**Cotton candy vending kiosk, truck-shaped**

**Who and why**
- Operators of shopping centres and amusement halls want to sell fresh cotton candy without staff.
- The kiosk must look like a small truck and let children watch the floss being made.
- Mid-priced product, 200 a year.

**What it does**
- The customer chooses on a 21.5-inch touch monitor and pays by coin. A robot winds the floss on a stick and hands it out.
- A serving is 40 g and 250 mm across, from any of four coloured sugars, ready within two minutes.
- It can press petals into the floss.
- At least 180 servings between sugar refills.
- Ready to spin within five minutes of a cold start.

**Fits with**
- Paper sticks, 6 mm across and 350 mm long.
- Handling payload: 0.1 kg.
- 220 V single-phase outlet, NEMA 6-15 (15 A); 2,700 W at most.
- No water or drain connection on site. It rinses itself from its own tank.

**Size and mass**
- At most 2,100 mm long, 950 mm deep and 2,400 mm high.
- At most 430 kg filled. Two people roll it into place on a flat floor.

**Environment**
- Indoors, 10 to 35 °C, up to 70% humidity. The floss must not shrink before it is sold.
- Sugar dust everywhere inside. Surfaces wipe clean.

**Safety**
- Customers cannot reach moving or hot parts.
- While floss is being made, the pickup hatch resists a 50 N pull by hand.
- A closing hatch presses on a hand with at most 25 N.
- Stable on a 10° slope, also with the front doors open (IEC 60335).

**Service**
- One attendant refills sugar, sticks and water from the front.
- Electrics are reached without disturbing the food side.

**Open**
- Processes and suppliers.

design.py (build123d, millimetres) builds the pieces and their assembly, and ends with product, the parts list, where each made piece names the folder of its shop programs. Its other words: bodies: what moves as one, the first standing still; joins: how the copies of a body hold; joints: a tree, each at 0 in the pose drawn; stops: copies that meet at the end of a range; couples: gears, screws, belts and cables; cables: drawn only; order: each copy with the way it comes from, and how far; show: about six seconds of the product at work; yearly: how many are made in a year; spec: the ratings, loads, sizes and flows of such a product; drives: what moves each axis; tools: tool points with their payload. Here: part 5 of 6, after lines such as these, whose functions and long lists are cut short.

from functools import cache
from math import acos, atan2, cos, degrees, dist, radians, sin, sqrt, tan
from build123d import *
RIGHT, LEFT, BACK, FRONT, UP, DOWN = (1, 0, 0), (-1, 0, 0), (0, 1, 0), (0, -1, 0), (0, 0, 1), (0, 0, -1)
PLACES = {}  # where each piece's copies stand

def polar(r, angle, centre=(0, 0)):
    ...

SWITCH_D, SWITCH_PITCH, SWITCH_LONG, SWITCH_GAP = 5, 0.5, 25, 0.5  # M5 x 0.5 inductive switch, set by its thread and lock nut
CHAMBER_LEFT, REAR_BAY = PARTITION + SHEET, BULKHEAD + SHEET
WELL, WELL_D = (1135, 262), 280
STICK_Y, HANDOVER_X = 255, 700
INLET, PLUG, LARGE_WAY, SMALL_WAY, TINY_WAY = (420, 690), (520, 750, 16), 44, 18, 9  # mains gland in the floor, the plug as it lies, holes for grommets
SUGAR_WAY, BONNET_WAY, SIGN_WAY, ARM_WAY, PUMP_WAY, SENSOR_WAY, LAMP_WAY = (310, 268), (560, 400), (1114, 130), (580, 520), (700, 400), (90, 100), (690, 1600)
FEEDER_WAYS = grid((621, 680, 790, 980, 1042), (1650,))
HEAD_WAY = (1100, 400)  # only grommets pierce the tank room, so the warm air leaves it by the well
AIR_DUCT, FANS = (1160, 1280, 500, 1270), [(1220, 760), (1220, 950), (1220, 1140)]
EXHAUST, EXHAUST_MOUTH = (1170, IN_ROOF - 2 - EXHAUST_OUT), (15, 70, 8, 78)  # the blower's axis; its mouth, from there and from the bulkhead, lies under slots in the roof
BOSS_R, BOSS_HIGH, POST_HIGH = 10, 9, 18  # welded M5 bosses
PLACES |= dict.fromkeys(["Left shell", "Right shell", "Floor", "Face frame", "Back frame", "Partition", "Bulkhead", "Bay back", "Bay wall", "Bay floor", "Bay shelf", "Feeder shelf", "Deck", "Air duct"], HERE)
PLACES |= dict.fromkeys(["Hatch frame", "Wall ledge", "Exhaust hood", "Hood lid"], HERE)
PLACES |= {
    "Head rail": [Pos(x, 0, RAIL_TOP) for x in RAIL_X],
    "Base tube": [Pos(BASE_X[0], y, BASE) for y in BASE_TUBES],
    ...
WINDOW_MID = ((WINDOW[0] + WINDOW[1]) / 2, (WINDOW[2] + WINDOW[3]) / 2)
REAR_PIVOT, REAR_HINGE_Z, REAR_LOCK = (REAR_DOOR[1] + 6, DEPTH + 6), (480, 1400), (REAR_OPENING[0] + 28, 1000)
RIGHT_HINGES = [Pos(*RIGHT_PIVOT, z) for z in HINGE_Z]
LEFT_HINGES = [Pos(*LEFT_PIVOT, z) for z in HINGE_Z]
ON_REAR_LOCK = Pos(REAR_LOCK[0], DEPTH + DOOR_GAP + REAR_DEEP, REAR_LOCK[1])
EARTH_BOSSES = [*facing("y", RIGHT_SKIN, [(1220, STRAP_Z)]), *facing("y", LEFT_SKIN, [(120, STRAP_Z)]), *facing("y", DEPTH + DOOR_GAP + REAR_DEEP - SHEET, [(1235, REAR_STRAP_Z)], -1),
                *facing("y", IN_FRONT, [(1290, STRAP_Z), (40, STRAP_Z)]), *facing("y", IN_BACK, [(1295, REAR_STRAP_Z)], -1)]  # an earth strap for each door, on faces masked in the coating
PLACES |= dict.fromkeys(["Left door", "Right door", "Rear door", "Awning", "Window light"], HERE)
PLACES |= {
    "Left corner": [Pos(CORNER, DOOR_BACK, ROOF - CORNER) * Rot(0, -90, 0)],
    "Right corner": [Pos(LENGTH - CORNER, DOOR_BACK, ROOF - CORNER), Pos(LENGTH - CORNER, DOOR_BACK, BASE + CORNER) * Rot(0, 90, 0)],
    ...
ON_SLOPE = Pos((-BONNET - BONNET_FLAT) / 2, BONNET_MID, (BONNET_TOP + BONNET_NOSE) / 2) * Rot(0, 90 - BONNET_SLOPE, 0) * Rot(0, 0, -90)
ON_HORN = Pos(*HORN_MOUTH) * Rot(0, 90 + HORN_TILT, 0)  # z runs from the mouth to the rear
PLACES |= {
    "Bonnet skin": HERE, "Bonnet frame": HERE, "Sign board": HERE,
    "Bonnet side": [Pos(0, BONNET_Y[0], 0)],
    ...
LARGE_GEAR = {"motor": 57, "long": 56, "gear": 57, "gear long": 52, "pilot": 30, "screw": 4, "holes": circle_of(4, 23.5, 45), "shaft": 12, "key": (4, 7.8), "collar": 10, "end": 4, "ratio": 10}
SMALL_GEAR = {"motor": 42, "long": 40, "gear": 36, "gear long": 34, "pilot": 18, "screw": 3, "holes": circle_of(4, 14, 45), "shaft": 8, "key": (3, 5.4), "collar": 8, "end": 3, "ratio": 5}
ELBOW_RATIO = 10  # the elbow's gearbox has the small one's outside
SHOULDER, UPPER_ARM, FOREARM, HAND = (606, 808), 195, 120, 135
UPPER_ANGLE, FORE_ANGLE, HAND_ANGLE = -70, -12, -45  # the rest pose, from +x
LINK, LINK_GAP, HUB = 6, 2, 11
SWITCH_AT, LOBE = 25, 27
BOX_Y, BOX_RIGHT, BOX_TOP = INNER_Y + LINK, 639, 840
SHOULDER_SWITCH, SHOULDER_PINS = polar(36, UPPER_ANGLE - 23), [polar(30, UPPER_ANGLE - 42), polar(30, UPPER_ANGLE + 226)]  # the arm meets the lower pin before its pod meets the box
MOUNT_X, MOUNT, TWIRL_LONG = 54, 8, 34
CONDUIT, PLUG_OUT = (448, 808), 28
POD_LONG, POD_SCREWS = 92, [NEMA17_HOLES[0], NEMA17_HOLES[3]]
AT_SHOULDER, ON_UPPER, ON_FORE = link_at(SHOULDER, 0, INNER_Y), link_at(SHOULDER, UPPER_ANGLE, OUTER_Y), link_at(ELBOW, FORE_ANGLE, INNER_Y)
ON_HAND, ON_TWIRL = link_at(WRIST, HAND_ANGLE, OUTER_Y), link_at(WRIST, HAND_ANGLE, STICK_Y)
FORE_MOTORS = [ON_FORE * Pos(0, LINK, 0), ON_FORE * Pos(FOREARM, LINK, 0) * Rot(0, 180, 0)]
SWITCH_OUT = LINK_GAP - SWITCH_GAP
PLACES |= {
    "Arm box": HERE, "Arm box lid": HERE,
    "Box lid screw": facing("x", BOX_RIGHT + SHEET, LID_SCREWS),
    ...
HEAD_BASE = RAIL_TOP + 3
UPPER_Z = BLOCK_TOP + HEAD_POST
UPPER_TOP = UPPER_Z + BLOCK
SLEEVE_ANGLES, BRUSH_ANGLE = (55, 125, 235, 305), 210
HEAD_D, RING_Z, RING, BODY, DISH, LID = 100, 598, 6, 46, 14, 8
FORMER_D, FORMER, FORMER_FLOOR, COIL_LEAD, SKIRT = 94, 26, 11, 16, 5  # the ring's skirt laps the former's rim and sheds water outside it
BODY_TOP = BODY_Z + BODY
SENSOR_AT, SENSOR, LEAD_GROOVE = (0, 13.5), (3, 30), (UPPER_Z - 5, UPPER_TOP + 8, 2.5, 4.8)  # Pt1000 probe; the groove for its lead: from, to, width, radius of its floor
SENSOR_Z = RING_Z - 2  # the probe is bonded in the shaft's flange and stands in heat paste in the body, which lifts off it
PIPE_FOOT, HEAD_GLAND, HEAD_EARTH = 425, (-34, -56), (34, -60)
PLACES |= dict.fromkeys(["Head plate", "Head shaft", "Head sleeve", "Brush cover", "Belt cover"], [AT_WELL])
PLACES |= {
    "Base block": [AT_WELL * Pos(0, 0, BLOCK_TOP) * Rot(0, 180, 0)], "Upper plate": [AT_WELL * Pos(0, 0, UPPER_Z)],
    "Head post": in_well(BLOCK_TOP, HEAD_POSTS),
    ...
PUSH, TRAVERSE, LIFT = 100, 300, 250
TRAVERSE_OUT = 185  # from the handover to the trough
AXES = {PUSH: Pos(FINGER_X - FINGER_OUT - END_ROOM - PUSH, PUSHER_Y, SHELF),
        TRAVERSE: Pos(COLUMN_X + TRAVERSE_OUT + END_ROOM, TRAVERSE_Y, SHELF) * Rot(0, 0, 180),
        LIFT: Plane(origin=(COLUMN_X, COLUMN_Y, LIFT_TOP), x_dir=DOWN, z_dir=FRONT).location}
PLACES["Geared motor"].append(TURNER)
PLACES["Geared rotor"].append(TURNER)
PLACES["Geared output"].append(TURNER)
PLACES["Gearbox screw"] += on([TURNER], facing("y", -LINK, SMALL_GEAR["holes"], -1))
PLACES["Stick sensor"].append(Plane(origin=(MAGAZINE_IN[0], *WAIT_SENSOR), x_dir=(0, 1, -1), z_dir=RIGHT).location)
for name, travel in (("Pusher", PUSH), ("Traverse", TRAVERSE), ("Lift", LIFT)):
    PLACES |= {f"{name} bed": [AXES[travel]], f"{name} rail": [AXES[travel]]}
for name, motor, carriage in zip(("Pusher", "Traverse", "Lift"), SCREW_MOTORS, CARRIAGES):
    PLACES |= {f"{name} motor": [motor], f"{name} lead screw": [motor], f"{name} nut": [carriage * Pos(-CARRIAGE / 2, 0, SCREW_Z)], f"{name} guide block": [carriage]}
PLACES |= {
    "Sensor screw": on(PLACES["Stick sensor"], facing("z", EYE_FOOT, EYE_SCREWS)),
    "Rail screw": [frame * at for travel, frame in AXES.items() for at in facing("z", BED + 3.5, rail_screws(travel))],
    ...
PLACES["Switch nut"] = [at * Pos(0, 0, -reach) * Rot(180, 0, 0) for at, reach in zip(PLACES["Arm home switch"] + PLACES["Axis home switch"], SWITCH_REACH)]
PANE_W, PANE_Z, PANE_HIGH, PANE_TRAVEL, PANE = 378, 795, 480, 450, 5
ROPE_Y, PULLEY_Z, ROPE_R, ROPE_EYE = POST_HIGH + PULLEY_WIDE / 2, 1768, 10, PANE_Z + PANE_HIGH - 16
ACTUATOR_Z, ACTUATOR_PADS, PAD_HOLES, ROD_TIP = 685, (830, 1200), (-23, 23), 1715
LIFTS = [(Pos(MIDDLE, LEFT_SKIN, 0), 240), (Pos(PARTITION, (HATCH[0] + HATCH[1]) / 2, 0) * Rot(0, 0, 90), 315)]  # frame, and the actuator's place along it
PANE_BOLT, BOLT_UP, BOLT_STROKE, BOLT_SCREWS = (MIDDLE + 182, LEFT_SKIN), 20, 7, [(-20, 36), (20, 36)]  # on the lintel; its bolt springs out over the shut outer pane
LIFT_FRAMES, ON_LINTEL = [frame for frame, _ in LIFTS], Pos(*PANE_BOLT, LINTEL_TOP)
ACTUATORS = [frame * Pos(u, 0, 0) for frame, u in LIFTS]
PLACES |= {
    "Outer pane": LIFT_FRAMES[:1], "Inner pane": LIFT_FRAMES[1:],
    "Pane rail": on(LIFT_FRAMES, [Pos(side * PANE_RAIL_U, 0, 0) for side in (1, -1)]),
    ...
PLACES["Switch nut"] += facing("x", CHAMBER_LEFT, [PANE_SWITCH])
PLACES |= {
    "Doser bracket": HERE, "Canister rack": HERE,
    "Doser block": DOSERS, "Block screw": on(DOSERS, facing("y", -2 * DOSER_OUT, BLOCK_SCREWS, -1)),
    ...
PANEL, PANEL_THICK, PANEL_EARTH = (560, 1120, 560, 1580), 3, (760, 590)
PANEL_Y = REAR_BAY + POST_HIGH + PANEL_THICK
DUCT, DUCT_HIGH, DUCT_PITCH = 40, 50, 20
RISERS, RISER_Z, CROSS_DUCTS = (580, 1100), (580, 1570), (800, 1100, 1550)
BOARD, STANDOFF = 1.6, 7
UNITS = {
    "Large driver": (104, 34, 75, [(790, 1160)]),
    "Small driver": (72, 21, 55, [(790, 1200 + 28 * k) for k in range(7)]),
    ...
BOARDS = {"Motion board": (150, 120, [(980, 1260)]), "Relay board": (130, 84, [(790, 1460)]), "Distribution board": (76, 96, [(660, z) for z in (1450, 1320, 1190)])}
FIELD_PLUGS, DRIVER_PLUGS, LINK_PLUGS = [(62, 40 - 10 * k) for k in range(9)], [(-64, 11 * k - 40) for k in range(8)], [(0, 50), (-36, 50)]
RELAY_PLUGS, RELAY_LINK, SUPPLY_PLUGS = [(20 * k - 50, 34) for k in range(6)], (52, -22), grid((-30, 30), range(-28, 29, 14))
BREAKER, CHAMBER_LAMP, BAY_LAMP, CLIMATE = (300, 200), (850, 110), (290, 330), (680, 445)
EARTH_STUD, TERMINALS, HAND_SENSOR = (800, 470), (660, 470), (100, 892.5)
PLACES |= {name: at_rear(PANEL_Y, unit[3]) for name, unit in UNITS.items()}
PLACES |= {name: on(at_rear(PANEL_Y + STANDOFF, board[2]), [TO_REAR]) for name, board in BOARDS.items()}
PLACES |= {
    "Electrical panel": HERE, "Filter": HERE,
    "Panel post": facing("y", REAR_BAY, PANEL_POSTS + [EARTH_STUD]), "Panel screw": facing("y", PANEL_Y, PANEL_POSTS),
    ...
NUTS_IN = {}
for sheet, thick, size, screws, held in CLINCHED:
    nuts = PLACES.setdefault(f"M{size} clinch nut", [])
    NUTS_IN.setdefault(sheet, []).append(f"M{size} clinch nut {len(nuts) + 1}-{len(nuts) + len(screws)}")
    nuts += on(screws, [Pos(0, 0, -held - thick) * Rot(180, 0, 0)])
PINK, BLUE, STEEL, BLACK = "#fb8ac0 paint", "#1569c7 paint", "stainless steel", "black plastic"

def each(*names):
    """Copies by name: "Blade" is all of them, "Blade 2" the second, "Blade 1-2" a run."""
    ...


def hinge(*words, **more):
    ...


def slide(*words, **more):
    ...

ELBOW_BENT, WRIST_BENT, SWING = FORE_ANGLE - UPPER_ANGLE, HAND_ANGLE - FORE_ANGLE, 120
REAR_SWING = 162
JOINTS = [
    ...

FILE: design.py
    slide("inner rod", "frame", "inner rod", ACTUATORS[1] * Pos(0, ROPE_Y, ROD_TIP), DOWN, (0, PANE_TRAVEL)),
    slide("inner pane", "frame", "inner pane", LIFT_FRAMES[1] * Pos(0, 3, ROPE_EYE), UP, (0, PANE_TRAVEL)),
    hinge("left door", "frame", "left door", LEFT_HINGES[1], DOWN, (0, 90), after={"lock": 90}, holds_by="hand"),
    hinge("right door", "frame", "right door", RIGHT_HINGES[1], UP, (0, 90), after={"lock": 90, "left door": 90}, holds_by="hand"),
    hinge("lock", "left door", "lock", PLACES["Lock handle"][0], FRONT, (0, 90), holds_by=each("Lock case, Lock handle")),
    hinge("rear door", "frame", "rear door", (*REAR_PIVOT, 1000), DOWN, (0, REAR_SWING), after={"rear lock": 90}, holds_by="hand"),
    hinge("rear lock", "rear door", "rear lock", ON_REAR_LOCK, BACK, (0, 90), holds_by=each("Rear lock barrel, Rear lock plug")),
]


def stops(name, first, last):
    span = next(j["range"] for j in JOINTS if j["name"] == name)
    return [{"joint": name, "at": at, "between": each(pair)} for at, pair in zip(span, (first, last))]


STOPS = [
    *stops("pusher", "Carriage 1, Home buffer 1", "Carriage 1, Axis buffer 1"), *stops("traverse", "Carriage 2, Home buffer 2", "Carriage 2, Axis buffer 2"),
    *stops("lift", "Carriage 3, Axis buffer 3", "Carriage 3, Home buffer 3"),
    *stops("outer pane", "Outer pane, Pane buffer 1", "Outer pane, Weld pad 2"), *stops("inner pane", "Inner pane, Pane buffer 2", "Inner pane, Weld pad 6"),
    *stops("outer rod", "Actuator rod 1, Actuator 1", "Actuator rod 1, Actuator 1"), *stops("inner rod", "Actuator rod 2, Actuator 2", "Actuator rod 2, Actuator 2"),
    *stops("pane bolt", "Pane bolt, Bolt case", "Pane bolt, Bolt case"),
    *stops("left door", "Left door, Door buffer 2", "Left door, Frame leaf 5"), *stops("right door", "Right door, Door buffer 1", "Right door, Frame leaf 2"),
    *stops("rear door", "Rear door, Door switch 2", "Rear door, Back frame"),  # shut, it is held between its lock's cam and the switch's pressed plunger
]
LEAD = 8
COUPLES = [
    *[{"follows": f"{name} rotor", "drive": name, "ratio": ratio, "between": each(pair), "unit": True} for name, ratio, pair in (
        ("shoulder", LARGE_GEAR["ratio"], "Shoulder rotor, Shoulder output"), ("elbow", -ELBOW_RATIO, "Elbow rotor, Elbow output"),
        ("wrist", SMALL_GEAR["ratio"], "Geared rotor 1, Geared output 1"), ("turner", SMALL_GEAR["ratio"], "Geared rotor 2, Geared output 2"))],
    *[{"follows": f"{name.lower()} screw", "drive": name.lower(), "ratio": 360 / LEAD, "between": each(f"{name} lead screw, {name} nut"), "unit": True} for name in ("Pusher", "Traverse", "Lift")],
    {"follows": "head rotor", "drive": "head", "between": each("Motor pulley, Spindle pulley"), "belt": "Belt-1"},
    {"follows": "outer pane", "drive": "outer rod", "ratio": 1, "cable": True},
    {"follows": "inner pane", "drive": "inner rod", "ratio": 1, "cable": True},
]
# A geared stepper is rated at about 0.6 of its holding torque, of which the gearbox passes on 0.9.
DRIVES = [{"joint": name, "by": each(by), "rated": rated, "peak": peak, "speed": speed} for name, by, rated, peak, speed in (
    ("shoulder", "Shoulder motor, Shoulder rotor", 6, 10, 60), ("elbow", "Elbow motor, Elbow rotor", 2.5, 4, 90), ("wrist", "Geared motor 1, Geared rotor 1", 1.25, 2, 90),
    ("twirl", "Twirl motor, Twirl rotor", 0.2, 0.26, 2400), ("head", "Head motor, Head rotor", 0.4, 0.8, 24000),
    ("pusher", "Pusher motor, Pusher lead screw", 50, 100, 100), ("traverse", "Traverse motor, Traverse lead screw", 50, 100, 150), ("lift", "Lift motor, Lift lead screw", 50, 100, 150),
    ("turner", "Geared motor 2, Geared rotor 2", 1.25, 2, 90), ("stick roller", "Gear motor 5, Gear motor shaft 5", 0.5, 1, 180),
    ("outer rod", "Actuator 1, Actuator rod 1", 50, 100, 80), ("inner rod", "Actuator 2, Actuator rod 2", 50, 100, 80), ("pane bolt", "Bolt case, Pane bolt", 3, 6, 200),
    *[(f"doser {k}", f"Gear motor {k}, Gear motor shaft {k}", 0.5, 1, 180) for k in range(1, 5)])]


# ---------------------------------------------------------------- joins
def onto(kind, base, *others):
    return [[name, each(base)[0], kind] for name in each(*others)]


def paired(kind, these, those):
    return [[a, b, kind] for a, b in zip(each(these), each(those))]


JOINS = [
    # MIG and TIG stitch welds; the outside seams are ground flush.
    *onto("weld", "Floor", "Left shell, Right shell, Partition, Bulkhead, Base tube, Face frame, Back frame, Doser bracket"),
    *onto("weld", "Left shell", "Right shell, Partition, Bay floor, Bay wall, Face frame, Back frame, Canister rack"),
    *onto("weld", "Right shell", "Bulkhead, Feeder shelf, Deck, Face frame, Back frame"),
    *onto("weld", "Partition", "Bulkhead, Bay floor, Bay back, Feeder shelf, Deck, Arm box, Canister rack, Pane rail 3-4, Weld pad 5-8, Pulley post 3-4, Hatch frame, Wall ledge"),
    *onto("weld", "Exhaust hood", "Hood lid, Feeder shelf"), *onto("weld", "Bulkhead", "Air duct, Exhaust hood, Head rail, Panel post, Arm box"), *onto("weld", "Bay wall", "Bay shelf, Bay back"), *onto("weld", "Bay back", "Bay shelf"),
    *onto("weld", "Face frame", "Head rail, Frame leaf, Lock keeper, Bay shelf"), *onto("weld", "Back frame", "Rear hinge pin"), *onto("weld", "Head rail 1", "Funnel ring"),
    *paired("weld", "Caster pad", "Cross tube 1, Base tube 2, Base tube"), *onto("weld", "Base tube 1", "Cross tube"), *onto("weld", "Base tube 2", "Cross tube"), *paired("weld", "Hinge pin", "Frame leaf"),
    *paired("weld", "Earth boss", "Right door, Left door, Rear door, Face frame, Face frame, Back frame"),
    *onto("weld", "Right door", "Right corner, Door leaf 1-3, Door tongue, Short boss, Door baffle"), *onto("weld", "Rear door", "Rear hinge socket, Door dog"),
    *onto("weld", "Left door", "Left corner, Door leaf 4-6, Coin box, Pickup throat, Pane rail 1-2, Weld pad 1-4, Pulley post 1-2"), *onto("weld", "Pickup throat 1", "Pickup throat 2"),
    *onto("weld", "Bonnet skin", "Bonnet side, Bonnet far side, Bonnet frame"), *onto("weld", "Bonnet frame", "Bonnet side, Bonnet far side"),
    *onto("weld", "Sign drum", "Drum back"), *onto("weld", "Sign board", "Drum back"), *onto("weld", "Post foot", "Horn post"),
    *onto("weld", "Outer sleeve", "Well rim, Well gutter"), *onto("weld", "Well gutter", "Inner sleeve"),
    *onto("weld", "Magazine left", "Magazine front, Magazine back, Trough"), *onto("weld", "Magazine right", "Magazine front, Magazine back, Trough"),
    # Trim on coated steel is bonded with acrylic foam tape, whose thickness is not drawn
    *onto("glue", "Left door", "Pickup light, Instruction panel"), *onto("glue", "Right door", "Window light, Screen light, Port flower, Sweet sign, Candy sign, Door flower"),
    *onto("glue", "Right shell", "Side light"), *onto("glue", "Left shell", "Windscreen, Name box"), *onto("glue", "Bay wall", "Ornament"),
    *onto("glue", "Bonnet skin", "Grille frame, Grille, Headlamp bowl, Lamp bar, Bumper, Bumper band, Picture frame, Picture panel"), *onto("glue", "Bonnet side", "Side marker"),
    *onto("glue", "Sign board", "Upper sign, Lower sign, Sign arrow"), *onto("glue", "Sign drum", "Drum bezel"),
    # Gaskets, buffers, wiring ducts and lamps have an adhesive backing.
    *onto("glue", "Right door", "Window gasket 1"), *onto("glue", "Window clamp", "Window gasket 2"), *onto("glue", "Window gasket 1", "Window glass"),
    *onto("glue", "Right shell", "Side gasket"), *onto("glue", "Side gasket", "Side glass"), *onto("glue", "Exhaust blower", "Exhaust gasket"),
    *onto("glue", "Face frame", "Door buffer, Door seal"), *onto("glue", "Electrical panel", "Riser duct, Cross duct"), *paired("glue", "Pane buffer", "Weld pad 1, Weld pad 5"),
    *paired("glue", "Axis buffer", "Pusher bed, Traverse bed, Lift bed"), *paired("glue", "Home buffer", "Pusher bed, Traverse bed, Lift bed"),
    *paired("glue", "Rim LED", "Window light, Window light, Screen light, Screen light, Pickup light, Pickup light, Side light, Side light"),
    *paired("glue", "Headlamp bowl", "Headlamp LED"), *paired("glue", "Wheel back", "Wheel LED"), *onto("glue", "Drum back", "Drum LED"),
    # Solvent cement, on annealed acrylic and on ABS only.
    *onto("glue", "Pickup light", "Pickup surround"), *onto("glue", "Screen light", "Screen surround"), *onto("glue", "Side light", "Side surround"), *onto("glue", "Door flower", "Flower heart"),
    *onto("glue", "Name box", "Name plate"), *paired("glue", "Ornament", "Ornament heart"), *onto("glue", "Bumper", "Overrider, Number plate"),
    *paired("glue", "Wheel back, Wheel back, Wheel, Wheel flower, Wheel flower", "Wheel, Mudguard, Wheel flower, Wheel hub, Wheel cap"),
    *onto("glue", "Drum face", "Drum bezel, Drum emblem"), *onto("glue", "Horn", "Horn rim"),
    # Two-part epoxy on abraded faces, for the nylon prints and the round seats.
    *paired("glue", "Headlamp bowl", "Headlamp lens"), *onto("glue", "Horn", "Horn cap, Horn cone, Horn saddle"), *onto("glue", "Horn post", "Horn saddle"),
    *onto("glue", "Sugar duct", "Duct inlet"), *onto("glue", "Stick holder", "Stick cup"), *paired("glue", "Rope post", "Outer pane, Inner pane"),
    # Slip ring and probe are set in the head shaft's abraded, degreased seats with heat-cured epoxy, rated 250 C.
    *onto("glue", "Head shaft", "Slip ring, Head sensor"),
    # The nozzle block is held by its two screws; neutral-cure, food-grade silicone seals its foot.
    *onto("glue", "Well gutter", "Nozzle block"),
    # Stop pins and bearing rings go in with retaining compound.
    *paired("press", "Stop pin", "Shoulder plate, Shoulder plate, Forearm, Forearm"), *paired("press", "Screw bush", "Pusher bed, Traverse bed, Lift bed"),
    *paired("press", "Bearing outer ring", "Upper plate, Base block"), *onto("press", "Head shaft", "Bearing inner ring"), *onto("press", "Head body", "Pipe seal"),
    *onto("press", "Electrical panel", "Standoff"), *[join for sheet, nuts in NUTS_IN.items() for join in onto("press", sheet, *nuts)],
    *onto("press", "Bulkhead", "Large grommet"), *paired("press", "Edge trim, Tiny grommet", "Partition, Brush cover, Well gutter"),
    *paired("press", "Small grommet", "Head plate, Feeder shelf, Feeder shelf, Bay shelf, Partition, Partition, Bay floor, Left shell, Right shell, Sign board, Bonnet skin, Bonnet skin, Bonnet side, Right door, Door baffle"),
    *paired("press", "Canister plug", "Canister"),
    *paired("press", "Duct union, Pipe reducer", "Sugar duct, Feed pipe"),  # pushed on, and held by their collets
    *onto("clamp", "Rear door", "Rear lock barrel"),
    *onto("rests", "Floor", "Water tank, Waste bucket"), *onto("rests", "Waste bucket", "Float switch"), *paired("rests", "Canister", "Doser block"), *onto("rests", "Funnel ring", "Funnel"), *onto("rests", "Magazine front", "Stick stock"),
    *onto("rests", "Coin box", "Cash tray"),
]


# ---------------------------------------------------------------- order of assembly
# Screws on the arm, the feeder, the head, the lintel and the pumps get threadlocker; those that meet sugar or water are stainless.
def put(names, way=None, travel=60, **more):
    """One step; a list for way is a path of straight moves."""
    how = {} if way is None else {"path": way} if isinstance(way, list) else {"from": tuple(way), "travel": travel}
    return [{"put": [names] if names.startswith("@") else each(names)} | how | more]


def one_by_one(names, way, travel=60):
    return [step for name in each(names) for step in put(" ".join(name.rsplit("-", 1)), way, travel)]


def driven(names, travel=45, *then, **more):
    """Screws and pins, each from where its own z points; then: the moves that lead on out of the cabinet."""
    steps = {}
    for name in each(names):
        piece, number = name.rsplit("-", 1)
        steps.setdefault((piece, tuple(round(v, 6) for v in Plane(PLACES[piece][int(number) - 1]).z_dir)), []).append(name)
    return [{"put": some, "path": [tuple(travel * v for v in way), *then]} | more for (_, way), some in steps.items()]


def group(name, steps, way, travel=60, **more):
    return [{"group": name, "steps": steps}, *put(f"@{name}", way, travel, **more)]


def with_nuts(sheet):
    return [*put(sheet), *driven(", ".join(NUTS_IN[sheet]), 12)]


def toward(place, way):
    return tuple((place * Pos(way)).position - place.position)


def wheel_steps(k):
    return [*put(f"Wheel back {k}"), *one_by_one(f"Wheel LED {k}, Wheel {k}, Mudguard {k}, Wheel flower {k}, Wheel hub {k}, Wheel cap {k}", FRONT, 90)]


def axis_steps(name, k, travel):
    frame, motor = AXES[travel], f"{name} motor, {name} lead screw"
    along, back, top = toward(frame, RIGHT), toward(frame, LEFT), toward(frame, UP)
    shift = toward(frame, ({PUSH: -80, TRAVERSE: 20, LIFT: 50}[travel], 0, 0))
    riders = each(f"{name} guide block, {name} nut, Carriage {k}, Nut screw {2 * k - 1}-{2 * k}, Carriage screw {4 * k - 3}-{4 * k}")
    return [*put(f"{name} bed"), *put(f"Axis buffer {k}, Home buffer {k}", top), *put(f"Screw bush {k}", along), *put(f"Axis home switch {k}", along), *driven(f"Switch nut {k + 3}"),
            *group(f"{name} guide", [*put(f"{name} rail"), *put(f"{name} guide block", along, travel + 100)], top), *driven(f"Rail screw {3 * k - 2}-{3 * k}", 60, aside={riders[0]: shift}),
            *group(f"{name} carriage", [*put(f"Carriage {k}"), *put(f"{name} nut", back), *driven(f"Nut screw {2 * k - 1}-{2 * k}")], top), *driven(f"Carriage screw {4 * k - 3}-{4 * k}"),
            *put(motor, back, travel + 120), *driven(f"Stepper screw {4 * k - 3}-{4 * k}", 9, aside=dict.fromkeys(riders, shift))]


def geared(k):
    return f"Geared motor {k}, Geared rotor {k}, Geared output {k}"


def lit(plate, leds, back):
    """An edge-lit plate with its LED strips."""
    return group(plate.lower(), [*put(plate), *put(f"Rim LED {leds}", back)], -Vector(back))


THROUGH = 800
BY_FRONT, BY_REAR = (0, -THROUGH, 0), (0, 500, 0)
WELDMENT = [
    *put("Floor"), *put("Base tube", DOWN, 40), *put("Cross tube", DOWN, 40), *put("Caster pad", DOWN, 40), *put("Right shell", RIGHT, 900),
    *group("partition", [*put("Partition"), *put("Pane rail 3-4", LEFT), *put("Weld pad 5-8, Pulley post 3-4, Bay back", LEFT), *put("Hatch frame", RIGHT)], LEFT, 200),
    *group("bulkhead", [*with_nuts("Bulkhead"), *group("air duct", with_nuts("Air duct"), BACK, 100), *put("Panel post", BACK, 100),
                        *group("hood", [*put("Exhaust hood"), *put("Hood lid", UP)], FRONT)], BACK, 400),
    *group("head rail", [*with_nuts("Head rail 1"), *put("Funnel ring", LEFT)], FRONT, THROUGH),
    *[step for sheet in ("Head rail 2", "Deck", "Arm box", "Feeder shelf") for step in group(sheet.lower(), with_nuts(sheet), FRONT, THROUGH)], *put("Wall ledge", FRONT, THROUGH),
    *group("doser bracket", with_nuts("Doser bracket"), UP), *put("Left shell", LEFT, 700),
    *one_by_one("Canister rack, Bay floor", FRONT, THROUGH), *group("bay wall", with_nuts("Bay wall"), FRONT, THROUGH), *group("bay shelf", with_nuts("Bay shelf"), FRONT, THROUGH),
    *group("face frame", [*with_nuts("Face frame"), *put("Frame leaf, Lock keeper", FRONT), *put("Hinge pin", UP, 30), *driven("Earth boss 4-5")], FRONT, 100),
    *group("back frame", [*with_nuts("Back frame"), *put("Rear hinge pin", BACK), *driven("Earth boss 6")], BACK, 100),
    *put("Caster", DOWN, 120), *driven("Caster screw", 20), *put("Hinge washer", UP, 30), *put("Door buffer, Door seal", FRONT),
    *driven("Strap screw 4", 30, (-60, 0, 0), BY_FRONT), *driven("Strap screw 5", 30, (70, 0, 0), BY_FRONT), *driven("Strap screw 6", 30, (-60, 0, 0), BY_REAR),
    *driven("Small grommet 5", 70, BY_FRONT), *driven("Small grommet 6", 30, BY_REAR), *driven("Small grommet 7", 40, (30, 0, 0), BY_FRONT), *driven("Small grommet 8-9"),
    *put("Edge trim", [(30, 0, 0), (0, 0, 150), BY_REAR]), *put("Large grommet", BACK, 400),
    *put("Pane switch", [(40, 0, 0), BY_FRONT]), *driven("Switch nut 8", 40, BY_FRONT),
]
HEAD_STEPS = [
    # The probe's lead is laid in the shaft's groove before the bearing goes over it, and soldered to the slip ring as that goes on.
    *put("Upper plate"), *put("Bearing outer ring 1, Bearing inner ring 1", UP), *group("shaft", [*put("Head shaft"), *put("Head sensor", UP)], UP, 130), *put("Slip ring", DOWN, 90),
    *put("Brush holder", (*polar(1, BRUSH_ANGLE), 0)), *driven("Brush screw"), *put("Spindle pulley", DOWN), *driven("Spindle set screw"),
    *put("Belt", in_place="wound"), *put("Head post", DOWN, 100), *driven("Upper post screw"),  # the endless belt is looped over the shaft's free end, and tensioned by the motor's slots
    *group("base block", [*put("Base block"), *put("Bearing outer ring 2, Bearing inner ring 2", DOWN)], DOWN), *put("Circlip", in_place="opened"),
    *group("head plate", with_nuts("Head plate"), DOWN), *driven("Lower post screw"), *driven("Small grommet 1", 130),
    *group("head motor", [*put("Head motor, Head rotor"), *put("Motor pulley", UP), *driven("Pulley set screw")], DOWN, 80), *driven("Head motor screw, Head earth screw"),
    *put("Head sleeve", RIGHT, 100), *put("Brush cover", LEFT, 100), *driven("Sleeve screw, Tiny grommet 1"), *put("Belt cover", UP, 200), *driven("Belt cover screw"),
    *put("Coil former", UP, 80), *put("Induction coil", UP, 80), *driven("Former screw"),
    *group("head body", [*put("Head body"), *put("Pipe seal", DOWN), *put("Magnetic ring", DOWN), *driven("Ring washer, Ring bolt"), *driven("Blade"), *driven("Blade screw")], UP, 80), *driven("Flange washer, Flange screw"),
    *put("Pipe holder", DOWN), *driven("Holder screw"), *put("Feed pipe", DOWN, 240), *driven("Pipe set screw"), *put("Pipe reducer", DOWN), *put("Head lid", UP), *driven("Lid bolt"),
]
WELL_STEPS = [
    *put("Well gutter"), *put("Inner sleeve", UP), *put("Outer sleeve", UP, 130), *put("Well rim", UP),
    *group("nozzle", [*put("Nozzle block"), *driven("Spray nozzle, Tube fitting")], UP, 160), *driven("Nozzle screw"), *driven("Tiny grommet 2", 160),
]
ARM_STEPS = [
    *put("Forearm"), *put("Stop pin 3-4", FRONT), *put("Arm home switch 2-3", BACK), *driven("Switch nut 2-3"), *put("Elbow motor, Elbow rotor, Elbow output", BACK), *put(geared(1), BACK),
    *driven("Gearbox screw 1-8"), *put("Motor pod", BACK, 120), *driven("Pod screw"),
    *group("upper arm", [*put("Upper arm"), *put("Shoulder hub, Small hub 1", FRONT), *driven("Hub screw 1-6")], FRONT), *put("Elbow cap", FRONT), *driven("Elbow end screw"),
    *group("hand", [*put("Hand plate"), *put("Small hub 2", FRONT), *driven("Hub screw 7-9"),
                    *group("twirl", [*put("Twirl mount"), *put("Twirl motor, Twirl rotor", toward(ON_TWIRL, LEFT)), *driven("Twirl screw")], FRONT), *driven("Mount screw")], FRONT),
    *put("Wrist washer", FRONT), *driven("Wrist end screw"), *put("Socket", toward(ON_TWIRL, RIGHT)), *driven("Socket set screw, Ball plunger"),
    *put("Stick sensor 1", toward(ON_TWIRL, UP)), *driven("Sensor screw 1-2", 80), *put("Twirl cover", FRONT, 80), *driven("Cover screw"),
]
MAGAZINE_STEPS = [
    *with_nuts("Magazine left"), *put("Trough, Magazine front, Magazine back", RIGHT), *group("magazine right", with_nuts("Magazine right"), RIGHT),
    *put("Gear motor 5, Gear motor shaft 5", RIGHT), *driven("Gear motor screw 9-10"),
    *put("Stick roller", LEFT, 400), *driven("Roller set screw", 12), *put("Roller bearing", LEFT), *driven("Roller bearing screw"),
    *put("Stick sensor 2", FRONT, 200), *driven("Sensor screw 3-4", 45, (0, -6, -4), (0, -200, 0)), *put("Stick stock", UP, 200),
]
LIFT_STEPS = [
    *axis_steps("Lift", 3, LIFT), *group("column", with_nuts("Lift column"), BACK), *driven("Bed screw 9-12"),
    *group("turner", [*put("Turner plate"), *put("Axis home switch 4", BACK), *driven("Switch nut 7"), *put(geared(2), BACK), *driven("Gearbox screw 9-12"), *put("Stick holder", FRONT),
                      *put("Stick cup", UP, 80), *driven("Holder set screw, Light plunger"), *put("Stick", DOWN, 80)], FRONT, 120), *driven("Turner screw"),
]
PANEL_STEPS = [
    *with_nuts("Electrical panel"), *put("Standoff", FRONT), *driven("Panel earth screw"), *put("Riser duct, Cross duct", BACK, 100), *put(", ".join(UNITS), BACK, 100), *driven("Unit screw", 100),
    *put(", ".join(BOARDS), BACK, 100), *driven("Board screw", 100),
]
BONNET_STEPS = [
    *put("Bonnet skin"), *put("Bonnet frame", RIGHT), *put("Bonnet side", FRONT), *put("Bonnet far side", BACK), *driven("Small grommet 11-13", 45, (0, 0, -600)),
    *put("Grille frame, Grille, Headlamp bowl, Lamp bar, Bumper, Bumper band", LEFT),
    *put("Headlamp LED, Overrider, Number plate", LEFT), *put("Headlamp lens", LEFT), *put("Picture frame, Picture panel", toward(ON_SLOPE, FRONT)), *put("Side marker", FRONT),
    *group("front wheel", wheel_steps(2), FRONT), *driven("Wheel screw 4-6"),
]
RIGHT_DOOR_STEPS = [
    *put("Right door"), *put("Right corner", FRONT, 80), *put("Door leaf 1-3, Short boss, Earth boss 1, Door tongue, Door baffle", BACK), *driven("Strap screw 1, Small grommet 14"), *driven("Small grommet 15-16", 20, (0, 60, 0)),
    *put("Window gasket 1", BACK), *put("Window glass", BACK), *group("window clamp", [*put("Window clamp"), *put("Window gasket 2", FRONT)], BACK), *put("Touchscreen, Speaker", BACK), *driven("Window screw, Screen screw"),
    *lit("Window light", "1-2", BACK), *lit("Screen light", "3-4", BACK), *put("Port flower, Sweet sign, Candy sign, Door flower", FRONT), *put("Screen surround, Flower heart", FRONT),
    *put("Awning cheek", FRONT), *driven("Cheek screw"), *put("Awning", FRONT, 100), *driven("Awning screw"), *group("rear wheel", wheel_steps(1), FRONT), *driven("Wheel screw 1-3"),
]
LEFT_DOOR_STEPS = [
    *with_nuts("Left door"), *put("Left corner", FRONT, 100), *put("Door leaf 4-6, Coin box, Pane rail 1-2, Weld pad 1-4, Pulley post 1-2, Earth boss 2", BACK, 90), *driven("Strap screw 2"),
    *[step for k in (1, 2) for step in group(f"throat {k}", with_nuts(f"Pickup throat {k}"), BACK, 100)], *put("Pane buffer 1", BACK, 90),
    *lit("Pickup light", "5-6", BACK), *put("Instruction panel", FRONT), *put("Pickup surround", FRONT), *put("Coin acceptor", FRONT, 140), *put("Lock case, Lock handle", FRONT, 100), *put("Lock cam 1", BACK),
    *driven("Coin screw, Lock screw, Cam screw 1"), *put("Cash tray", [(0, 0, 62), (0, 150, 0)]),
    *group("outer pane", [*put("Outer pane"), *put("Rope post 1", BACK)], BACK, 90), *put("Pane strip 1-4", BACK, 90), *driven("Strip screw 1-8"),
    *group("lintel", [*with_nuts("Throat lintel"), *put("Bolt case, Pane bolt", UP), *driven("Bolt screw")], BACK, 100), *driven("Lintel screw", 20, (0, 100, 0)),
    *put("Rope pulley 1-2", BACK), *put("Rope keeper 1-2", BACK), *driven("Pulley screw 1-2"), *put("Actuator 1, Actuator rod 1", BACK, 90), *driven("Actuator screw 1-4"),
]
HUNG = [(0, 0, 16), (0, -200, 0)]
ORDER = [
    *WELDMENT,
    *put("Funnel", [(0, 0, 60), (20, 0, 0), (0, 0, 240), BY_FRONT]), *group("head", HEAD_STEPS, [(0, -39, 1), (0, 0, 300), BY_FRONT]), *driven("Head rail screw", 260, BY_FRONT),
    *group("well", WELL_STEPS, [(0, 0, 130), (-100, 0, 0), BY_FRONT]), *driven("Rim screw", 45, (-100, 0, 0), BY_FRONT),
    *put("Shoulder motor, Shoulder rotor, Shoulder output", [(0, 32, 0), (0, 0, 120), (60, 0, 0), BY_FRONT]),
    *group("shoulder plate", [*put("Shoulder plate"), *put("Stop pin 1-2", FRONT), *put("Arm home switch 1", BACK), *driven("Switch nut 1")], [(0, -50, 0), (60, 0, 0), (0, -400, 0)]), *driven("Shoulder screw"),
    *driven("Arm socket", 45, BY_FRONT), *driven("Gland nut 2", 20, (0, 0, 100), (60, 0, 0), BY_FRONT),
    *put("Arm box lid", [(60, 0, 0), BY_FRONT]), *driven("Box lid screw"), *driven("Arm plug, Small grommet 2-4", 45, BY_FRONT),
    *group("arm", ARM_STEPS, [(0, -30, 0), (0, 0, 220), (0, -500, 0)]), *put("Shoulder cap", FRONT, 400), *driven("Shoulder end screw"),
    *group("traverse", axis_steps("Traverse", 2, TRAVERSE), [(0, 0, 12), BY_FRONT]), *driven("Bed screw 5-8", 70, BY_FRONT),
    *group("lift", LIFT_STEPS, [(0, 0, 15), BY_FRONT]), *driven("Load screw 5-8", 20, (0, 30, 0), (-110, 0, 0), BY_FRONT),

    *group("magazine", MAGAZINE_STEPS, [(-80, 0, 0), (0, 0, 20), BY_FRONT]), *driven("Magazine screw", 60, BY_FRONT),
    *group("pusher", axis_steps("Pusher", 1, PUSH), [(-40, 0, 0), (0, 0, 12), (0, -300, 0)]), *driven("Bed screw 1-4"),
    *put("Pusher finger", [(0, -60, 0), (-40, 0, 0), (0, -200, 0)]), *driven("Load screw 1-4"),
    *put("Filter", [(0, 0, -60), (-50, 0, 0), BY_FRONT]), *driven("Filter screw", 60, (-50, 0, 0), BY_FRONT),
    *put("Shaping tool, Lamp, Climate sensor", [(0, 0, -60), BY_FRONT]), *driven("Tool screw", 220, BY_FRONT), *driven("Ceiling screw", 60, BY_FRONT),
    *put("Pane buffer 2", [(-100, 0, 0), BY_FRONT]), *group("inner pane", [*put("Inner pane"), *put("Rope post 2", LEFT)], [(-100, 0, 0), (0, 0, -16), BY_FRONT]),
    *put("Pane strip 5-8", [(-100, 0, 0), BY_FRONT]), *driven("Strip screw 9-16", 100, BY_FRONT),
    *driven("Rope pulley 3-4, Rope keeper 3-4, Pulley screw 3-4", 100, (0, 0, -100), BY_FRONT),
    *put("Actuator 2, Actuator rod 2", [(-4, 0, 0), BY_REAR]), *driven("Actuator screw 5-8", 38, BY_REAR),
    *put("Hand sensor", [(40, 0, 0), (0, -200, 0)]), *driven("Hand sensor screw"), *put("Breaker", [(0, 0, 40), (0, -400, 0)]), *driven("Breaker screw"),
    *put("Gear motor 1-4, Gear motor shaft 1-4", [(0, 30, 0), (0, 0, 100), BY_FRONT]), *driven("Gear motor screw 1-8", 60, (0, 0, 100), BY_FRONT),
    *put("Pilot ring", FRONT, 400), *put("Doser rotor", FRONT, 400), *driven("Rotor set screw", 30, BY_FRONT),
    *group("sugar duct", [*put("Sugar duct"), *one_by_one("Doser block", RIGHT, 350), *driven("Duct set screw"), *put("Duct inlet", LEFT)], FRONT, 400), *driven("Block screw", 400),
    *put("Duct union", [(20, 0, 0), (0, -60, 0), (-60, 0, 0), BY_FRONT]),
    *put("Sugar blower", [(-10, 0, 0), (0, -80, 0), (90, 0, 0), BY_FRONT]), *put("Air switch", FRONT, 400), *driven("Blower screw", 80, (80, 0, 0), BY_FRONT), *driven("Air switch screw", 400),
    *group("canisters", [*put("Canister"), *put("Canister plug", UP)], [(0, 0, 14), (0, -500, 0)]),
    *put("Door switch 1, Door switch 3", [(0, 40, 0), (60, 0, 0), BY_FRONT]), *driven("Switch screw 1-2, Switch screw 5-6", 45, (60, 0, 0), BY_FRONT),
    *put("Water pump, Air pump", FRONT, 600), *driven("Pump screw", 600), *put("Water tank, Waste bucket", [(0, 0, 35), BY_FRONT]), *put("Float switch", [(0, 0, 62), BY_FRONT]),
    *put("Door switch 2", [(0, -40, 0), (40, 0, 0), BY_REAR]), *driven("Switch screw 3-4", 45, (40, 0, 0), BY_REAR),
    *put("Mains plug", BACK, 400), *put("Mains gland", DOWN), *put("Gland nut 1", [(0, 0, 220), (75, 0, 0), (0, 200, 0)]),
    *group("exhaust", [*put("Exhaust blower"), *put("Exhaust gasket", UP)], [(0, 0, -90), BY_REAR]), *driven("Exhaust screw", 150, (0, 0, -60), BY_REAR),
    *put("Terminal block, Heater fan", BACK, 400), *driven("Terminal screw, Fan screw, Earth screw", 80), *group("panel", PANEL_STEPS, BACK, 400), *driven("Panel screw", 100),
    *put("Ornament", LEFT, 120), *put("Ornament heart", LEFT, 120), *put("Windscreen, Name box", LEFT), *put("Name plate", LEFT),
    *put("Side gasket", RIGHT), *lit("Side light", "7-8", LEFT), *put("Side glass", RIGHT), *put("Side surround", RIGHT),
    *group("bonnet", BONNET_STEPS, LEFT, 100), *driven("Bonnet screw"),
    *group("roof sign", [*with_nuts("Sign board"), *put("Drum back", FRONT), *put("Sign drum", FRONT, 100), *driven("Small grommet 10"), *put("Drum LED", FRONT, 100),
                         *group("drum face", [*put("Drum face"), *put("Drum bezel, Drum emblem", FRONT)], FRONT), *one_by_one("Upper sign, Lower sign, Sign arrow", FRONT)], UP), *driven("Sign screw"),
    *group("megaphone", [*put("Post foot"), *put("Horn post", UP), *put("Horn saddle", UP),
                         *group("horn", [*put("Horn"), *put("Horn cap", toward(ON_HORN, UP)), *put("Horn cone, Horn rim", toward(ON_HORN, DOWN), 150)], UP, 150)], UP), *driven("Post screw"),
    *group("rear door", [*put("Rear door"), *put("Rear hinge socket", RIGHT), *driven("Earth boss 3, Door dog"), *driven("Strap screw 3"), *put("Rear lock barrel, Rear lock plug", BACK)],
           [(0, 0, 16), (0, 100, 0)], turn={"at": (*REAR_PIVOT, 1000), "axis": DOWN, "angle": 90}),
    *put("Lock cam 2", [(0, -30, 0), (-60, 0, -320), BY_FRONT]), *driven("Cam screw 2", 30, (-60, 0, -320), BY_FRONT),
    *group("right door", RIGHT_DOOR_STEPS, HUNG), *group("left door", LEFT_DOOR_STEPS, HUNG), *put("Hinge clip", in_place="opened"),  # the clips are pushed on with the doors swung open
]


# ---------------------------------------------------------------- one serving
def arm_at(x, z, angle):
    """Joint values that put the wrist at x, z with the socket at angle."""
    reach, aim = dist((x, z), SHOULDER), degrees(atan2(z - SHOULDER[1], x - SHOULDER[0]))
    bend = acos((reach ** 2 - UPPER_ARM ** 2 - FOREARM ** 2) / (2 * UPPER_ARM * FOREARM))
    upper = aim - degrees(atan2(FOREARM * sin(bend), UPPER_ARM + FOREARM * cos(bend)))
    return {"shoulder": upper - UPPER_ANGLE, "elbow": degrees(bend) - ELBOW_BENT, "wrist": angle - upper - degrees(bend) - WRIST_BENT}


def over_head(gap, angle):
    """Joint values that lay the stick across the well at angle, its axis at gap above the middle of the head's lid."""
    return arm_at(*polar(-FLOSS_AT, angle, (WELL[0], BODY_TOP + LID + gap)), angle)


# The bare stick dips into the well before sugar is dosed, and catches the first threads there; it then rises as the floss grows, whose underside stays in the well's mouth.
FLOSS_D, FLOSS_AT, WIND_GAP, DIP = 250, 320, 36, -10  # a serving, its middle from the wrist, its underside over the lid, and the bare stick's slope
CLEAR_OF_TROUGH, PUSHED = TRAVERSE_OUT - TRAVERSE, 73
SHOW = [
    {"move": {"wrist": 100}, "seconds": 0.3},
    {"move": arm_at(HANDOVER_X, 995, 90), "seconds": 0.6},
    {"move": {"lift": LIFT}, "seconds": 0.3}, {"move": {"lift": 0}, "seconds": 0.3},
    {"move": arm_at(722, 962, 93.5), "seconds": 0.15}, {"move": arm_at(748, 920, 97.5), "seconds": 0.15}, {"move": arm_at(785, 850, 101), "seconds": 0.15},
    {"move": arm_at(780, 700, 95) | {"traverse": CLEAR_OF_TROUGH}, "seconds": 0.3},
    {"move": arm_at(780, 690, 30) | {"turner": 90, "head": 360}, "seconds": 0.3},
    {"move": over_head(WIND_GAP, DIP) | {"lift": LIFT, "head": 1080}, "seconds": 0.4},
    {"move": over_head(WIND_GAP, DIP) | {"twirl": 720, "head": 2520, "doser 1": 360, "traverse": TRAVERSE_OUT}, "seconds": 0.6, "steady": True},
    {"move": over_head(WIND_GAP + FLOSS_D / 2, 0) | {"twirl": 1080, "head": 3240, "doser 2": 360}, "seconds": 0.3, "steady": True},
    {"move": arm_at(835, 960, 10) | {"twirl": 1440, "stick roller": 360}, "seconds": 0.4},
    # The stick lies along the shaping loop's edge, its axis 95 away, so the loop presses 30 into the floss. Each petal takes one press, with a turn between; one is shown.
    {"move": arm_at(815, 958, 29), "seconds": 0.2},
    {"move": arm_at(780, 690, 45) | {"pusher": PUSHED}, "seconds": 0.3},
    {"move": arm_at(780, 700, 95) | {"pusher": 0, "inner rod": PANE_TRAVEL}, "seconds": 0.3},
    {"move": arm_at(800, 800, 110) | {"traverse": CLEAR_OF_TROUGH}, "seconds": 0.3},
    {"move": arm_at(795, 880, 140) | {"lift": 0}, "seconds": 0.3},
    {"move": arm_at(660, 1020, 174) | {"turner": 0}, "seconds": 0.3},
    {"move": arm_at(550, 1040, 178) | {"traverse": 0}, "seconds": 0.3},
    {"move": {"pane bolt": BOLT_STROKE}, "seconds": 0.1}, {"move": {"outer rod": PANE_TRAVEL}, "seconds": 0.4},
]

# ---------------------------------------------------------------- cables, hoses and ropes
def run(d, *points, body="frame"):
    """Stations along straight runs, each corner bent at 3.1 diameters."""
    points = [Vector(p) for p in points]
    points = [p for p, before in zip(points, [None, *points]) if before is None or (p - before).length > 0.01]
    ways = [(b - a).normalized() for a, b in zip(points, points[1:])]
    stations = [(points[0], ways[0])]
    for corner, into, out in zip(points[1:], ways, ways[1:]):
        back = 3.1 * d * tan(radians(into.get_angle(out)) / 2)
        stations += [(corner - into * back, into), (corner + out * back, out)] if back > 0.01 else []
    return [[body, tuple(at), tuple(way)] for at, way in [*stations, (points[-1], ways[-1])]]


def station(body, place, at, way):
    return [[body, tuple((place * Pos(at)).position), toward(place, way)]]


def cable(d, *stretches, finish="black rubber"):
    return {"d": d, "finish": finish, "through": [stop for stretch in stretches for stop in stretch]}


def wire(d, *points, body="frame", finish="black rubber"):
    return cable(d, run(d, *points, body=body), finish=finish)


def steps(start, *moves):
    """A route by moves along the axes: ("x", 500) goes on to x = 500."""
    points = [tuple(start)]
    for axis, value in moves:
        points.append(tuple(value if name == axis else v for name, v in zip("xyz", points[-1])))
    return points


def port(name, k=0, end=1, slot_at=0, high=14):
    """From a unit's top (end 1) or bottom (end -1) through a slot into the next cross duct."""
    x, z = UNITS[name][3][k]
    duct = min((c for c in CROSS_DUCTS if (c - z) * end > 0), key=lambda c: abs(c - z))
    return steps((DUCT_PITCH * (round(x / DUCT_PITCH) + slot_at), PANEL_Y + high, z + end * UNITS[name][1] / 2), ("z", duct))


def side_port(x, z, riser, high):
    """From a terminal at x, z through the nearest slot into a riser."""
    y, gate, way = PANEL_Y + high, DUCT_PITCH * round(z / DUCT_PITCH), 1 if riser > x else -1
    return [(x, y, z), (x + 12 * way, y, z), (riser - 30 * way, y, gate), (riser, y, gate)]


DRIVERS = [(UNITS[name][0], *at) for name in ("Large driver", "Small driver") for at in UNITS[name][3]]


def driver_port(k, high=30):
    w, x, z = DRIVERS[k]
    return side_port(x - w / 2, z, RISERS[0], high)


def on_board(name, plug, k=0):
    x, z = BOARDS[name][2][k]
    return (x + plug[0], PANEL_Y + STANDOFF + BOARD, z + plug[1])


def board_port(name, k, u, v, riser):
    x, y, z = on_board(name, (u, v), k)
    return [(x, y, z), (x, PANEL_Y + 34, z), *side_port(x, z, riser, 34)[2:]]


def ducted(a, b, riser=RISERS[0]):
    """Two ways into the ducts, joined inside them."""
    (xa, ya, za), (xb, yb, zb) = a[-1], b[-1]
    riser = xa if xa in RISERS else xb if xb in RISERS else riser
    between = [] if za == zb or xa == xb == riser else [(riser, ya, za), (riser, yb, zb)]
    return [*a, *between, *b[::-1]]


def out_of(way, riser, *moves):
    """From a way into the ducts, on along a riser and out at its end."""
    return [*way, *steps((riser, *way[-1][1:]), *moves)]


def motion_plug(k):
    return board_port("Motion board", 0, *FIELD_PLUGS[k], RISERS[1])


def crossing(k):
    """From the motion board down to the lowest cross duct, which leads to the left riser."""
    return onward(motion_plug(k), ("z", CROSS_DUCTS[0]))


def relay_plug(k):
    return steps(on_board("Relay board", RELAY_PLUGS[k]), ("y", PANEL_Y + 38), ("z", CROSS_DUCTS[2]))


def supply_plug(k, n):
    return board_port("Distribution board", k, *SUPPLY_PLUGS[n], RISERS[0])


def low_volts(n, riser=RISERS[0]):
    """From a fused 12 V outlet into a riser; to the right one by the middle cross duct."""
    way = supply_plug(2, n)
    return way if riser == RISERS[0] else onward(way, ("z", CROSS_DUCTS[1]), ("x", riser - 100))


def to_feeder(way, riser, x):
    """Up a riser and through the bulkhead's grommet at x."""
    return out_of(way, riser, ("z", 1596), ("x", x), ("z", FEEDER_WAYS[0][1]), ("y", 465))


def to_left(way, z):
    """Down the left riser and through the partition's trimmed opening at height z."""
    return out_of(way, RISERS[0], ("z", z), ("y", 600), ("x", 490))


def onward(route, *moves):
    return [*route[:-1], *steps(route[-1], *moves)]


TERMINAL_Y, TERMINAL_TOP, TERMINAL_FOOT = REAR_BAY + 10, TERMINALS[1] + 16, TERMINALS[1] - 16
BROWN, RED, EARTH, GREY, CLEAR_HOSE = "#6b4226 plastic", "#c0281e plastic", "#9ac21e plastic", "#8a8d90 plastic", "#dfe6ea plastic"


def terminal(k):
    """From the terminal block into the foot of the left riser."""
    return steps((TERMINALS[0] - 30 + 12 * k, TERMINAL_Y, TERMINAL_TOP), ("z", 516 + 12 * k), ("y", PANEL_Y + 28)) + [(RISERS[0], PANEL_Y + 28, z) for z in (548, 600)]


def rope(k, name, carrier):
    frame, u = LIFTS[k]
    top = PULLEY_Z + ROPE_R
    return cable(1.5, station(f"{name} pane", frame, (0, ROPE_Y, ROPE_EYE + BOSS_R - 2), UP), station(carrier, frame, (0, ROPE_Y, PULLEY_Z), UP), station(carrier, frame, (ROPE_R, ROPE_Y, top), RIGHT),
                 station(carrier, frame, (u - ROPE_R, ROPE_Y, top), RIGHT), station(carrier, frame, (u, ROPE_Y, PULLEY_Z), DOWN), station(f"{name} rod", frame, (u, ROPE_Y, ROD_TIP), DOWN), finish=STEEL)


def to_coil(aside):
    return [(WELL[0] - x, WELL[1] + aside, z) for x, z in ((76, 560), (76, UPPER_TOP + COIL_LEAD), (43, UPPER_TOP + COIL_LEAD))]


def strap(k, door, slack, way):
    """An earth strap from a frame's boss to its door's, with a loop for the swing."""
    fixed, swung = ((EARTH_BOSSES[n] * Pos(0, 0, BOSS_HIGH + 1.5)).position for n in (k + 3, k))
    return cable(3, [["frame", tuple(fixed + Vector(way) * 4), way], ["frame", (*slack, fixed.Z), way], *[[door, (swung.X, swung.Y, swung.Z - down), UP] for down in (40, 4)]], finish=EARTH)


def local_run(d, body, place, *points):
    return run(d, *[(place * Pos(p)).position for p in points], body=body)


GEAR_BACK, SWITCH_END = SMALL_GEAR["gear long"] + SMALL_GEAR["long"], SWITCH_LONG - SWITCH_OUT - LINK
HEAD_HOLE = (WELL[0] + HEAD_GLAND[0], WELL[1] + HEAD_GLAND[1])
ROOF_LANE, HARNESS_Z = 1700, 662
PROBE_LEAD = [(SENSOR_AT[1], SENSOR_Z), (SENSOR_AT[1], SENSOR_Z - 4), (9, SENSOR_Z - 11), (9, UPPER_TOP + 9), (5.35, UPPER_TOP + 3), (5.35, UPPER_Z - 4)]  # radius and height; bedded in silicone
LED_CORES = [(WINDOW_MID[0] + 94, RED), (WINDOW_MID[0] + 97, BLACK)]
# Rails: 220 V, 12.3 A at most, from the cord by the 15 A breaker and the terminal block to the 12 V supply and main supply 1 and, by the time switch and the contactor, to all else.
#   The runs to the induction board have cores of 1.5 mm2. Each low-voltage rail has a distribution board with a blade fuse for every outlet: 10 A (1.5 mm2), 5 A (0.75 mm2) and 7 of 3 A (0.5 mm2).
#   24 V 14.6 A (main supply 1, distribution board 2): the 8 stepper drivers. It stays on when the contactor drops, so the arm, which has no brakes, holds still; the motion board is then dead and gives no steps.
#   24 V 14.6 A (main supply 2, distribution board 1): head driver (10 A), relay board (5 A), motion board.
#   12 V 8.5 A (logic supply, distribution board 3, 7.3 A drawn): computer and screen (5 A), lamps and LED strips, coin acceptor, cut-out board, and from that the contactor's coil through all three door switches.
# Drivers: shoulder 2.8 A on the large driver; elbow, wrist (1.7 A) and twirl (1.3 A) through the arm's plug and conduit, and pusher, traverse, lift and turner (1.7 A) on small drivers 1 to 7;
#   head motor 10 A and its Hall lines on the head driver, whose direction input is strapped for clockwise; dosers and stick roller 0.25 A on the motion board's MOSFETs; pane actuators (two relays each), sugar blower and pumps on the relay board.
#   The pane bolt's solenoid lies across the outer actuator. The waste can's float switch is in series with the water pump. Solid state relays 1 to 3: induction board, heater fans, exhaust blower. The cut-out board watches the coil's thermocouple.
# Guard: the pane bolt's contact enables the buffer of the arm's four step lines and the head driver, and is the return of the induction board's relay. Unless the outer pane is shut and bolted, none of them runs, whatever the program does.
# Inputs of the motion board: the head's probe (through the slip ring), 7 home switches, 2 stick sensors, hand sensor, bolt contact, inner pane's switch, air switch, climate sensor, cut-out board, the coin acceptor's pulses and the head driver's, which show when the head stands still.
# The small motors' encoders are not read: the roller stops at the stick sensor, the dosers run by time, and the actuators end at their own limit switches.
# Earth: from the terminal block to the cabinet's stud and to the electrical panel, from the stud to the head's plate, and by a strap to each door.
# Hoses go into push-in fittings, or over barbs and are clipped; hose clips, cable ties, ring lugs and their star washers are not drawn
CABLES = [
    # mains and earth
    wire(9, *steps(PLUG, ("x", INLET[0]), ("y", INLET[1]), ("z", 1350), ("y", BREAKER[1]), ("x", BREAKER[0] + 46))),
    wire(8, *steps((BREAKER[0], BREAKER[1] + 35, 1350), ("y", 670), ("z", 320), ("x", TERMINALS[0] - 24), ("y", TERMINAL_Y), ("z", TERMINAL_FOOT))),
    wire(3, *steps((TERMINALS[0] + 30, TERMINAL_Y, TERMINAL_TOP), ("z", 505), ("x", EARTH_STUD[0]), ("z", EARTH_STUD[1] + BOSS_R)), finish=EARTH),
    wire(3, *steps((EARTH_STUD[0], TERMINAL_Y, EARTH_STUD[1] - BOSS_R), ("z", HEAD_WAY[1] + 6), ("x", HEAD_WAY[0] - 12), ("y", HEAD_HOLE[1] - 4), ("x", HEAD_HOLE[0]), ("z", 492), ("x", WELL[0] + HEAD_EARTH[0]), ("z", HEAD_BASE + 2)), finish=EARTH),
    wire(3, (TERMINALS[0] + 18, TERMINAL_Y, TERMINAL_TOP), *steps((TERMINALS[0] + 18, TERMINAL_Y, 530), ("x", PANEL_EARTH[0] - 30), ("y", PANEL_Y + 10), ("x", PANEL_EARTH[0]), ("z", 560)),
         (PANEL_EARTH[0], PANEL_Y + 1.6, PANEL_EARTH[1] - 3), finish=EARTH),
    strap(0, "right door", (1245, 62), LEFT), strap(1, "left door", (95, 62), RIGHT), strap(2, "rear door", (1255, 736), LEFT),
    *[wire(6, *route, finish=BROWN) for route in (
        ducted(terminal(0), port("Time switch", slot_at=-1)), ducted(port("Time switch", slot_at=1, high=20), port("Contactor", slot_at=-1, high=20)),
        ducted(port("Contactor", high=9), port("Solid state relay", 0, -1, high=9)), ducted(port("Solid state relay", 0, -1, high=16), port("Induction board", high=16)))],
    *[wire(4, *route, finish=BROWN) for route in (
        ducted(terminal(1), port("Logic supply", slot_at=-1, high=11)), ducted(terminal(2), port("Main supply", 0, -1, -1, 10)), ducted(port("Contactor", high=10), port("Main supply", 1, -1, -1, 10)),
        *[ducted(port("Contactor", high=9), port("Solid state relay", k, -1, high=9)) for k in (1, 2)])],
    wire(4, *out_of(port("Solid state relay", 1, -1, high=16), RISERS[1], ("z", FANS[0][1]), ("x", 1140), ("y", 580), ("x", FANS[0][0] - 40)), finish=BROWN),
    *[wire(4, *steps((x, 580, z + 40), ("z", above - 40)), finish=BROWN) for (x, z), (_, above) in zip(FANS, FANS[1:])],
    wire(4, *out_of(port("Solid state relay", 2, -1, high=16), RISERS[1], ("z", 1500), ("x", EXHAUST[0]), ("z", EXHAUST[1] - 75)), finish=BROWN),
    # 24 V and 12 V
    *[wire(5, *ducted(source, supply_plug(k, 0)), finish=RED) for k, source in enumerate((port("Main supply", 1), port("Main supply", 0), port("Logic supply")))],
    *[wire(3, *steps(on_board("Distribution board", plug, 1), ("y", PANEL_Y + 44)), (712, PANEL_Y + 44, z), (x - w / 2, PANEL_Y + 44, z), finish=RED)
      for plug, (w, x, z) in zip(SUPPLY_PLUGS[2:], DRIVERS)],
    wire(5, *ducted(supply_plug(0, 1), port("Head driver", high=34)), finish=RED), wire(4, *ducted(supply_plug(0, 2), relay_plug(0)), finish=RED),
    wire(3, *ducted(onward(supply_plug(0, 3), ("z", CROSS_DUCTS[1]), ("x", 1000)), motion_plug(8)), finish=RED),
    wire(4, *ducted(low_volts(2), port("Computer", high=12)), finish=RED), wire(3, *ducted(low_volts(3), port("Overheat board", high=12)), finish=RED),
    # signals on the panel
    *[wire(3, (x + w / 2, PANEL_Y + 34, z), (x + w / 2 + 12, PANEL_Y + 34, z), *steps(on_board("Motion board", plug), ("y", PANEL_Y + 34), ("x", 896))[::-1], finish=GREY)
      for plug, (w, x, z) in zip(DRIVER_PLUGS, DRIVERS)],
    wire(3, *steps(on_board("Motion board", LINK_PLUGS[0]), ("y", PANEL_Y + 30), ("z", 1440), ("y", PANEL_Y + 18)), finish=GREY),
    wire(3, *steps(on_board("Motion board", LINK_PLUGS[1]), ("y", PANEL_Y + 42), ("z", 1370)), *steps(on_board("Relay board", RELAY_LINK), ("y", PANEL_Y + 42), ("z", 1400))[::-1], finish=GREY),
    wire(3, *ducted(motion_plug(7), port("Head driver", high=24)), finish=GREY), *[wire(3, *ducted(motion_plug(6), port("Solid state relay", k, -1, high=20)), finish=GREY) for k in range(3)],
    wire(3, *ducted(motion_plug(5), port("Overheat board", high=18)), finish=GREY), wire(3, *ducted(port("Overheat board", high=15), port("Contactor", high=38)), finish=RED),
    # arm
    wire(5, *out_of(driver_port(0, 36), RISERS[0], ("z", ARM_WAY[1] - 12), ("y", 385)), (590, 385, SHOULDER[1] - 28.5)),
    cable(3, local_run(3, "frame", AT_SHOULDER, (SHOULDER_SWITCH[0], SWITCH_LONG - SWITCH_OUT, SHOULDER_SWITCH[1]), (SHOULDER_SWITCH[0], 88, SHOULDER_SWITCH[1] - 6), (SHOULDER_SWITCH[0], 104, -28.5))),
    *[wire(4, *driver_port(k), (RISERS[0], PANEL_Y + 30, 1150)) for k in (1, 2, 3)],
    wire(12, *steps((RISERS[0], PANEL_Y + 30, 1150), ("z", ARM_WAY[1] + 6), ("y", CONDUIT[0]), ("z", CONDUIT[1]), ("x", BOX_RIGHT - 12))),
    cable(12, [["frame", (BOX_RIGHT + PLUG_OUT, *CONDUIT), RIGHT]], station("forearm", FORE_MOTORS[0], (0, POD_LONG + 12, 0), FRONT), station("forearm", FORE_MOTORS[0], (0, GEAR_BACK, 0), FRONT)),
    cable(6, local_run(6, "forearm", FORE_MOTORS[0], (18, GEAR_BACK, 0), (18, POD_LONG + 30, 0), (FOREARM - 18, POD_LONG + 30, 0), (FOREARM - 18, GEAR_BACK, 0))),
    *[cable(3, local_run(3, "forearm", motor, (SWITCH_AT, SWITCH_END, 0), (SWITCH_AT, 62, 0), (21, 69, 0))) for motor in FORE_MOTORS],
    cable(6, station("forearm", FORE_MOTORS[1], (0, GEAR_BACK, 0), BACK), station("forearm", FORE_MOTORS[1], (0, POD_LONG + 4, 0), BACK), station("hand", ON_TWIRL, (8, 90, 95), FRONT),
          station("hand", ON_TWIRL, (8, 0, 32), DOWN), station("hand", ON_TWIRL, (MOUNT_X - TWIRL_LONG, 0, -4), (0.6, 0, -0.8))),
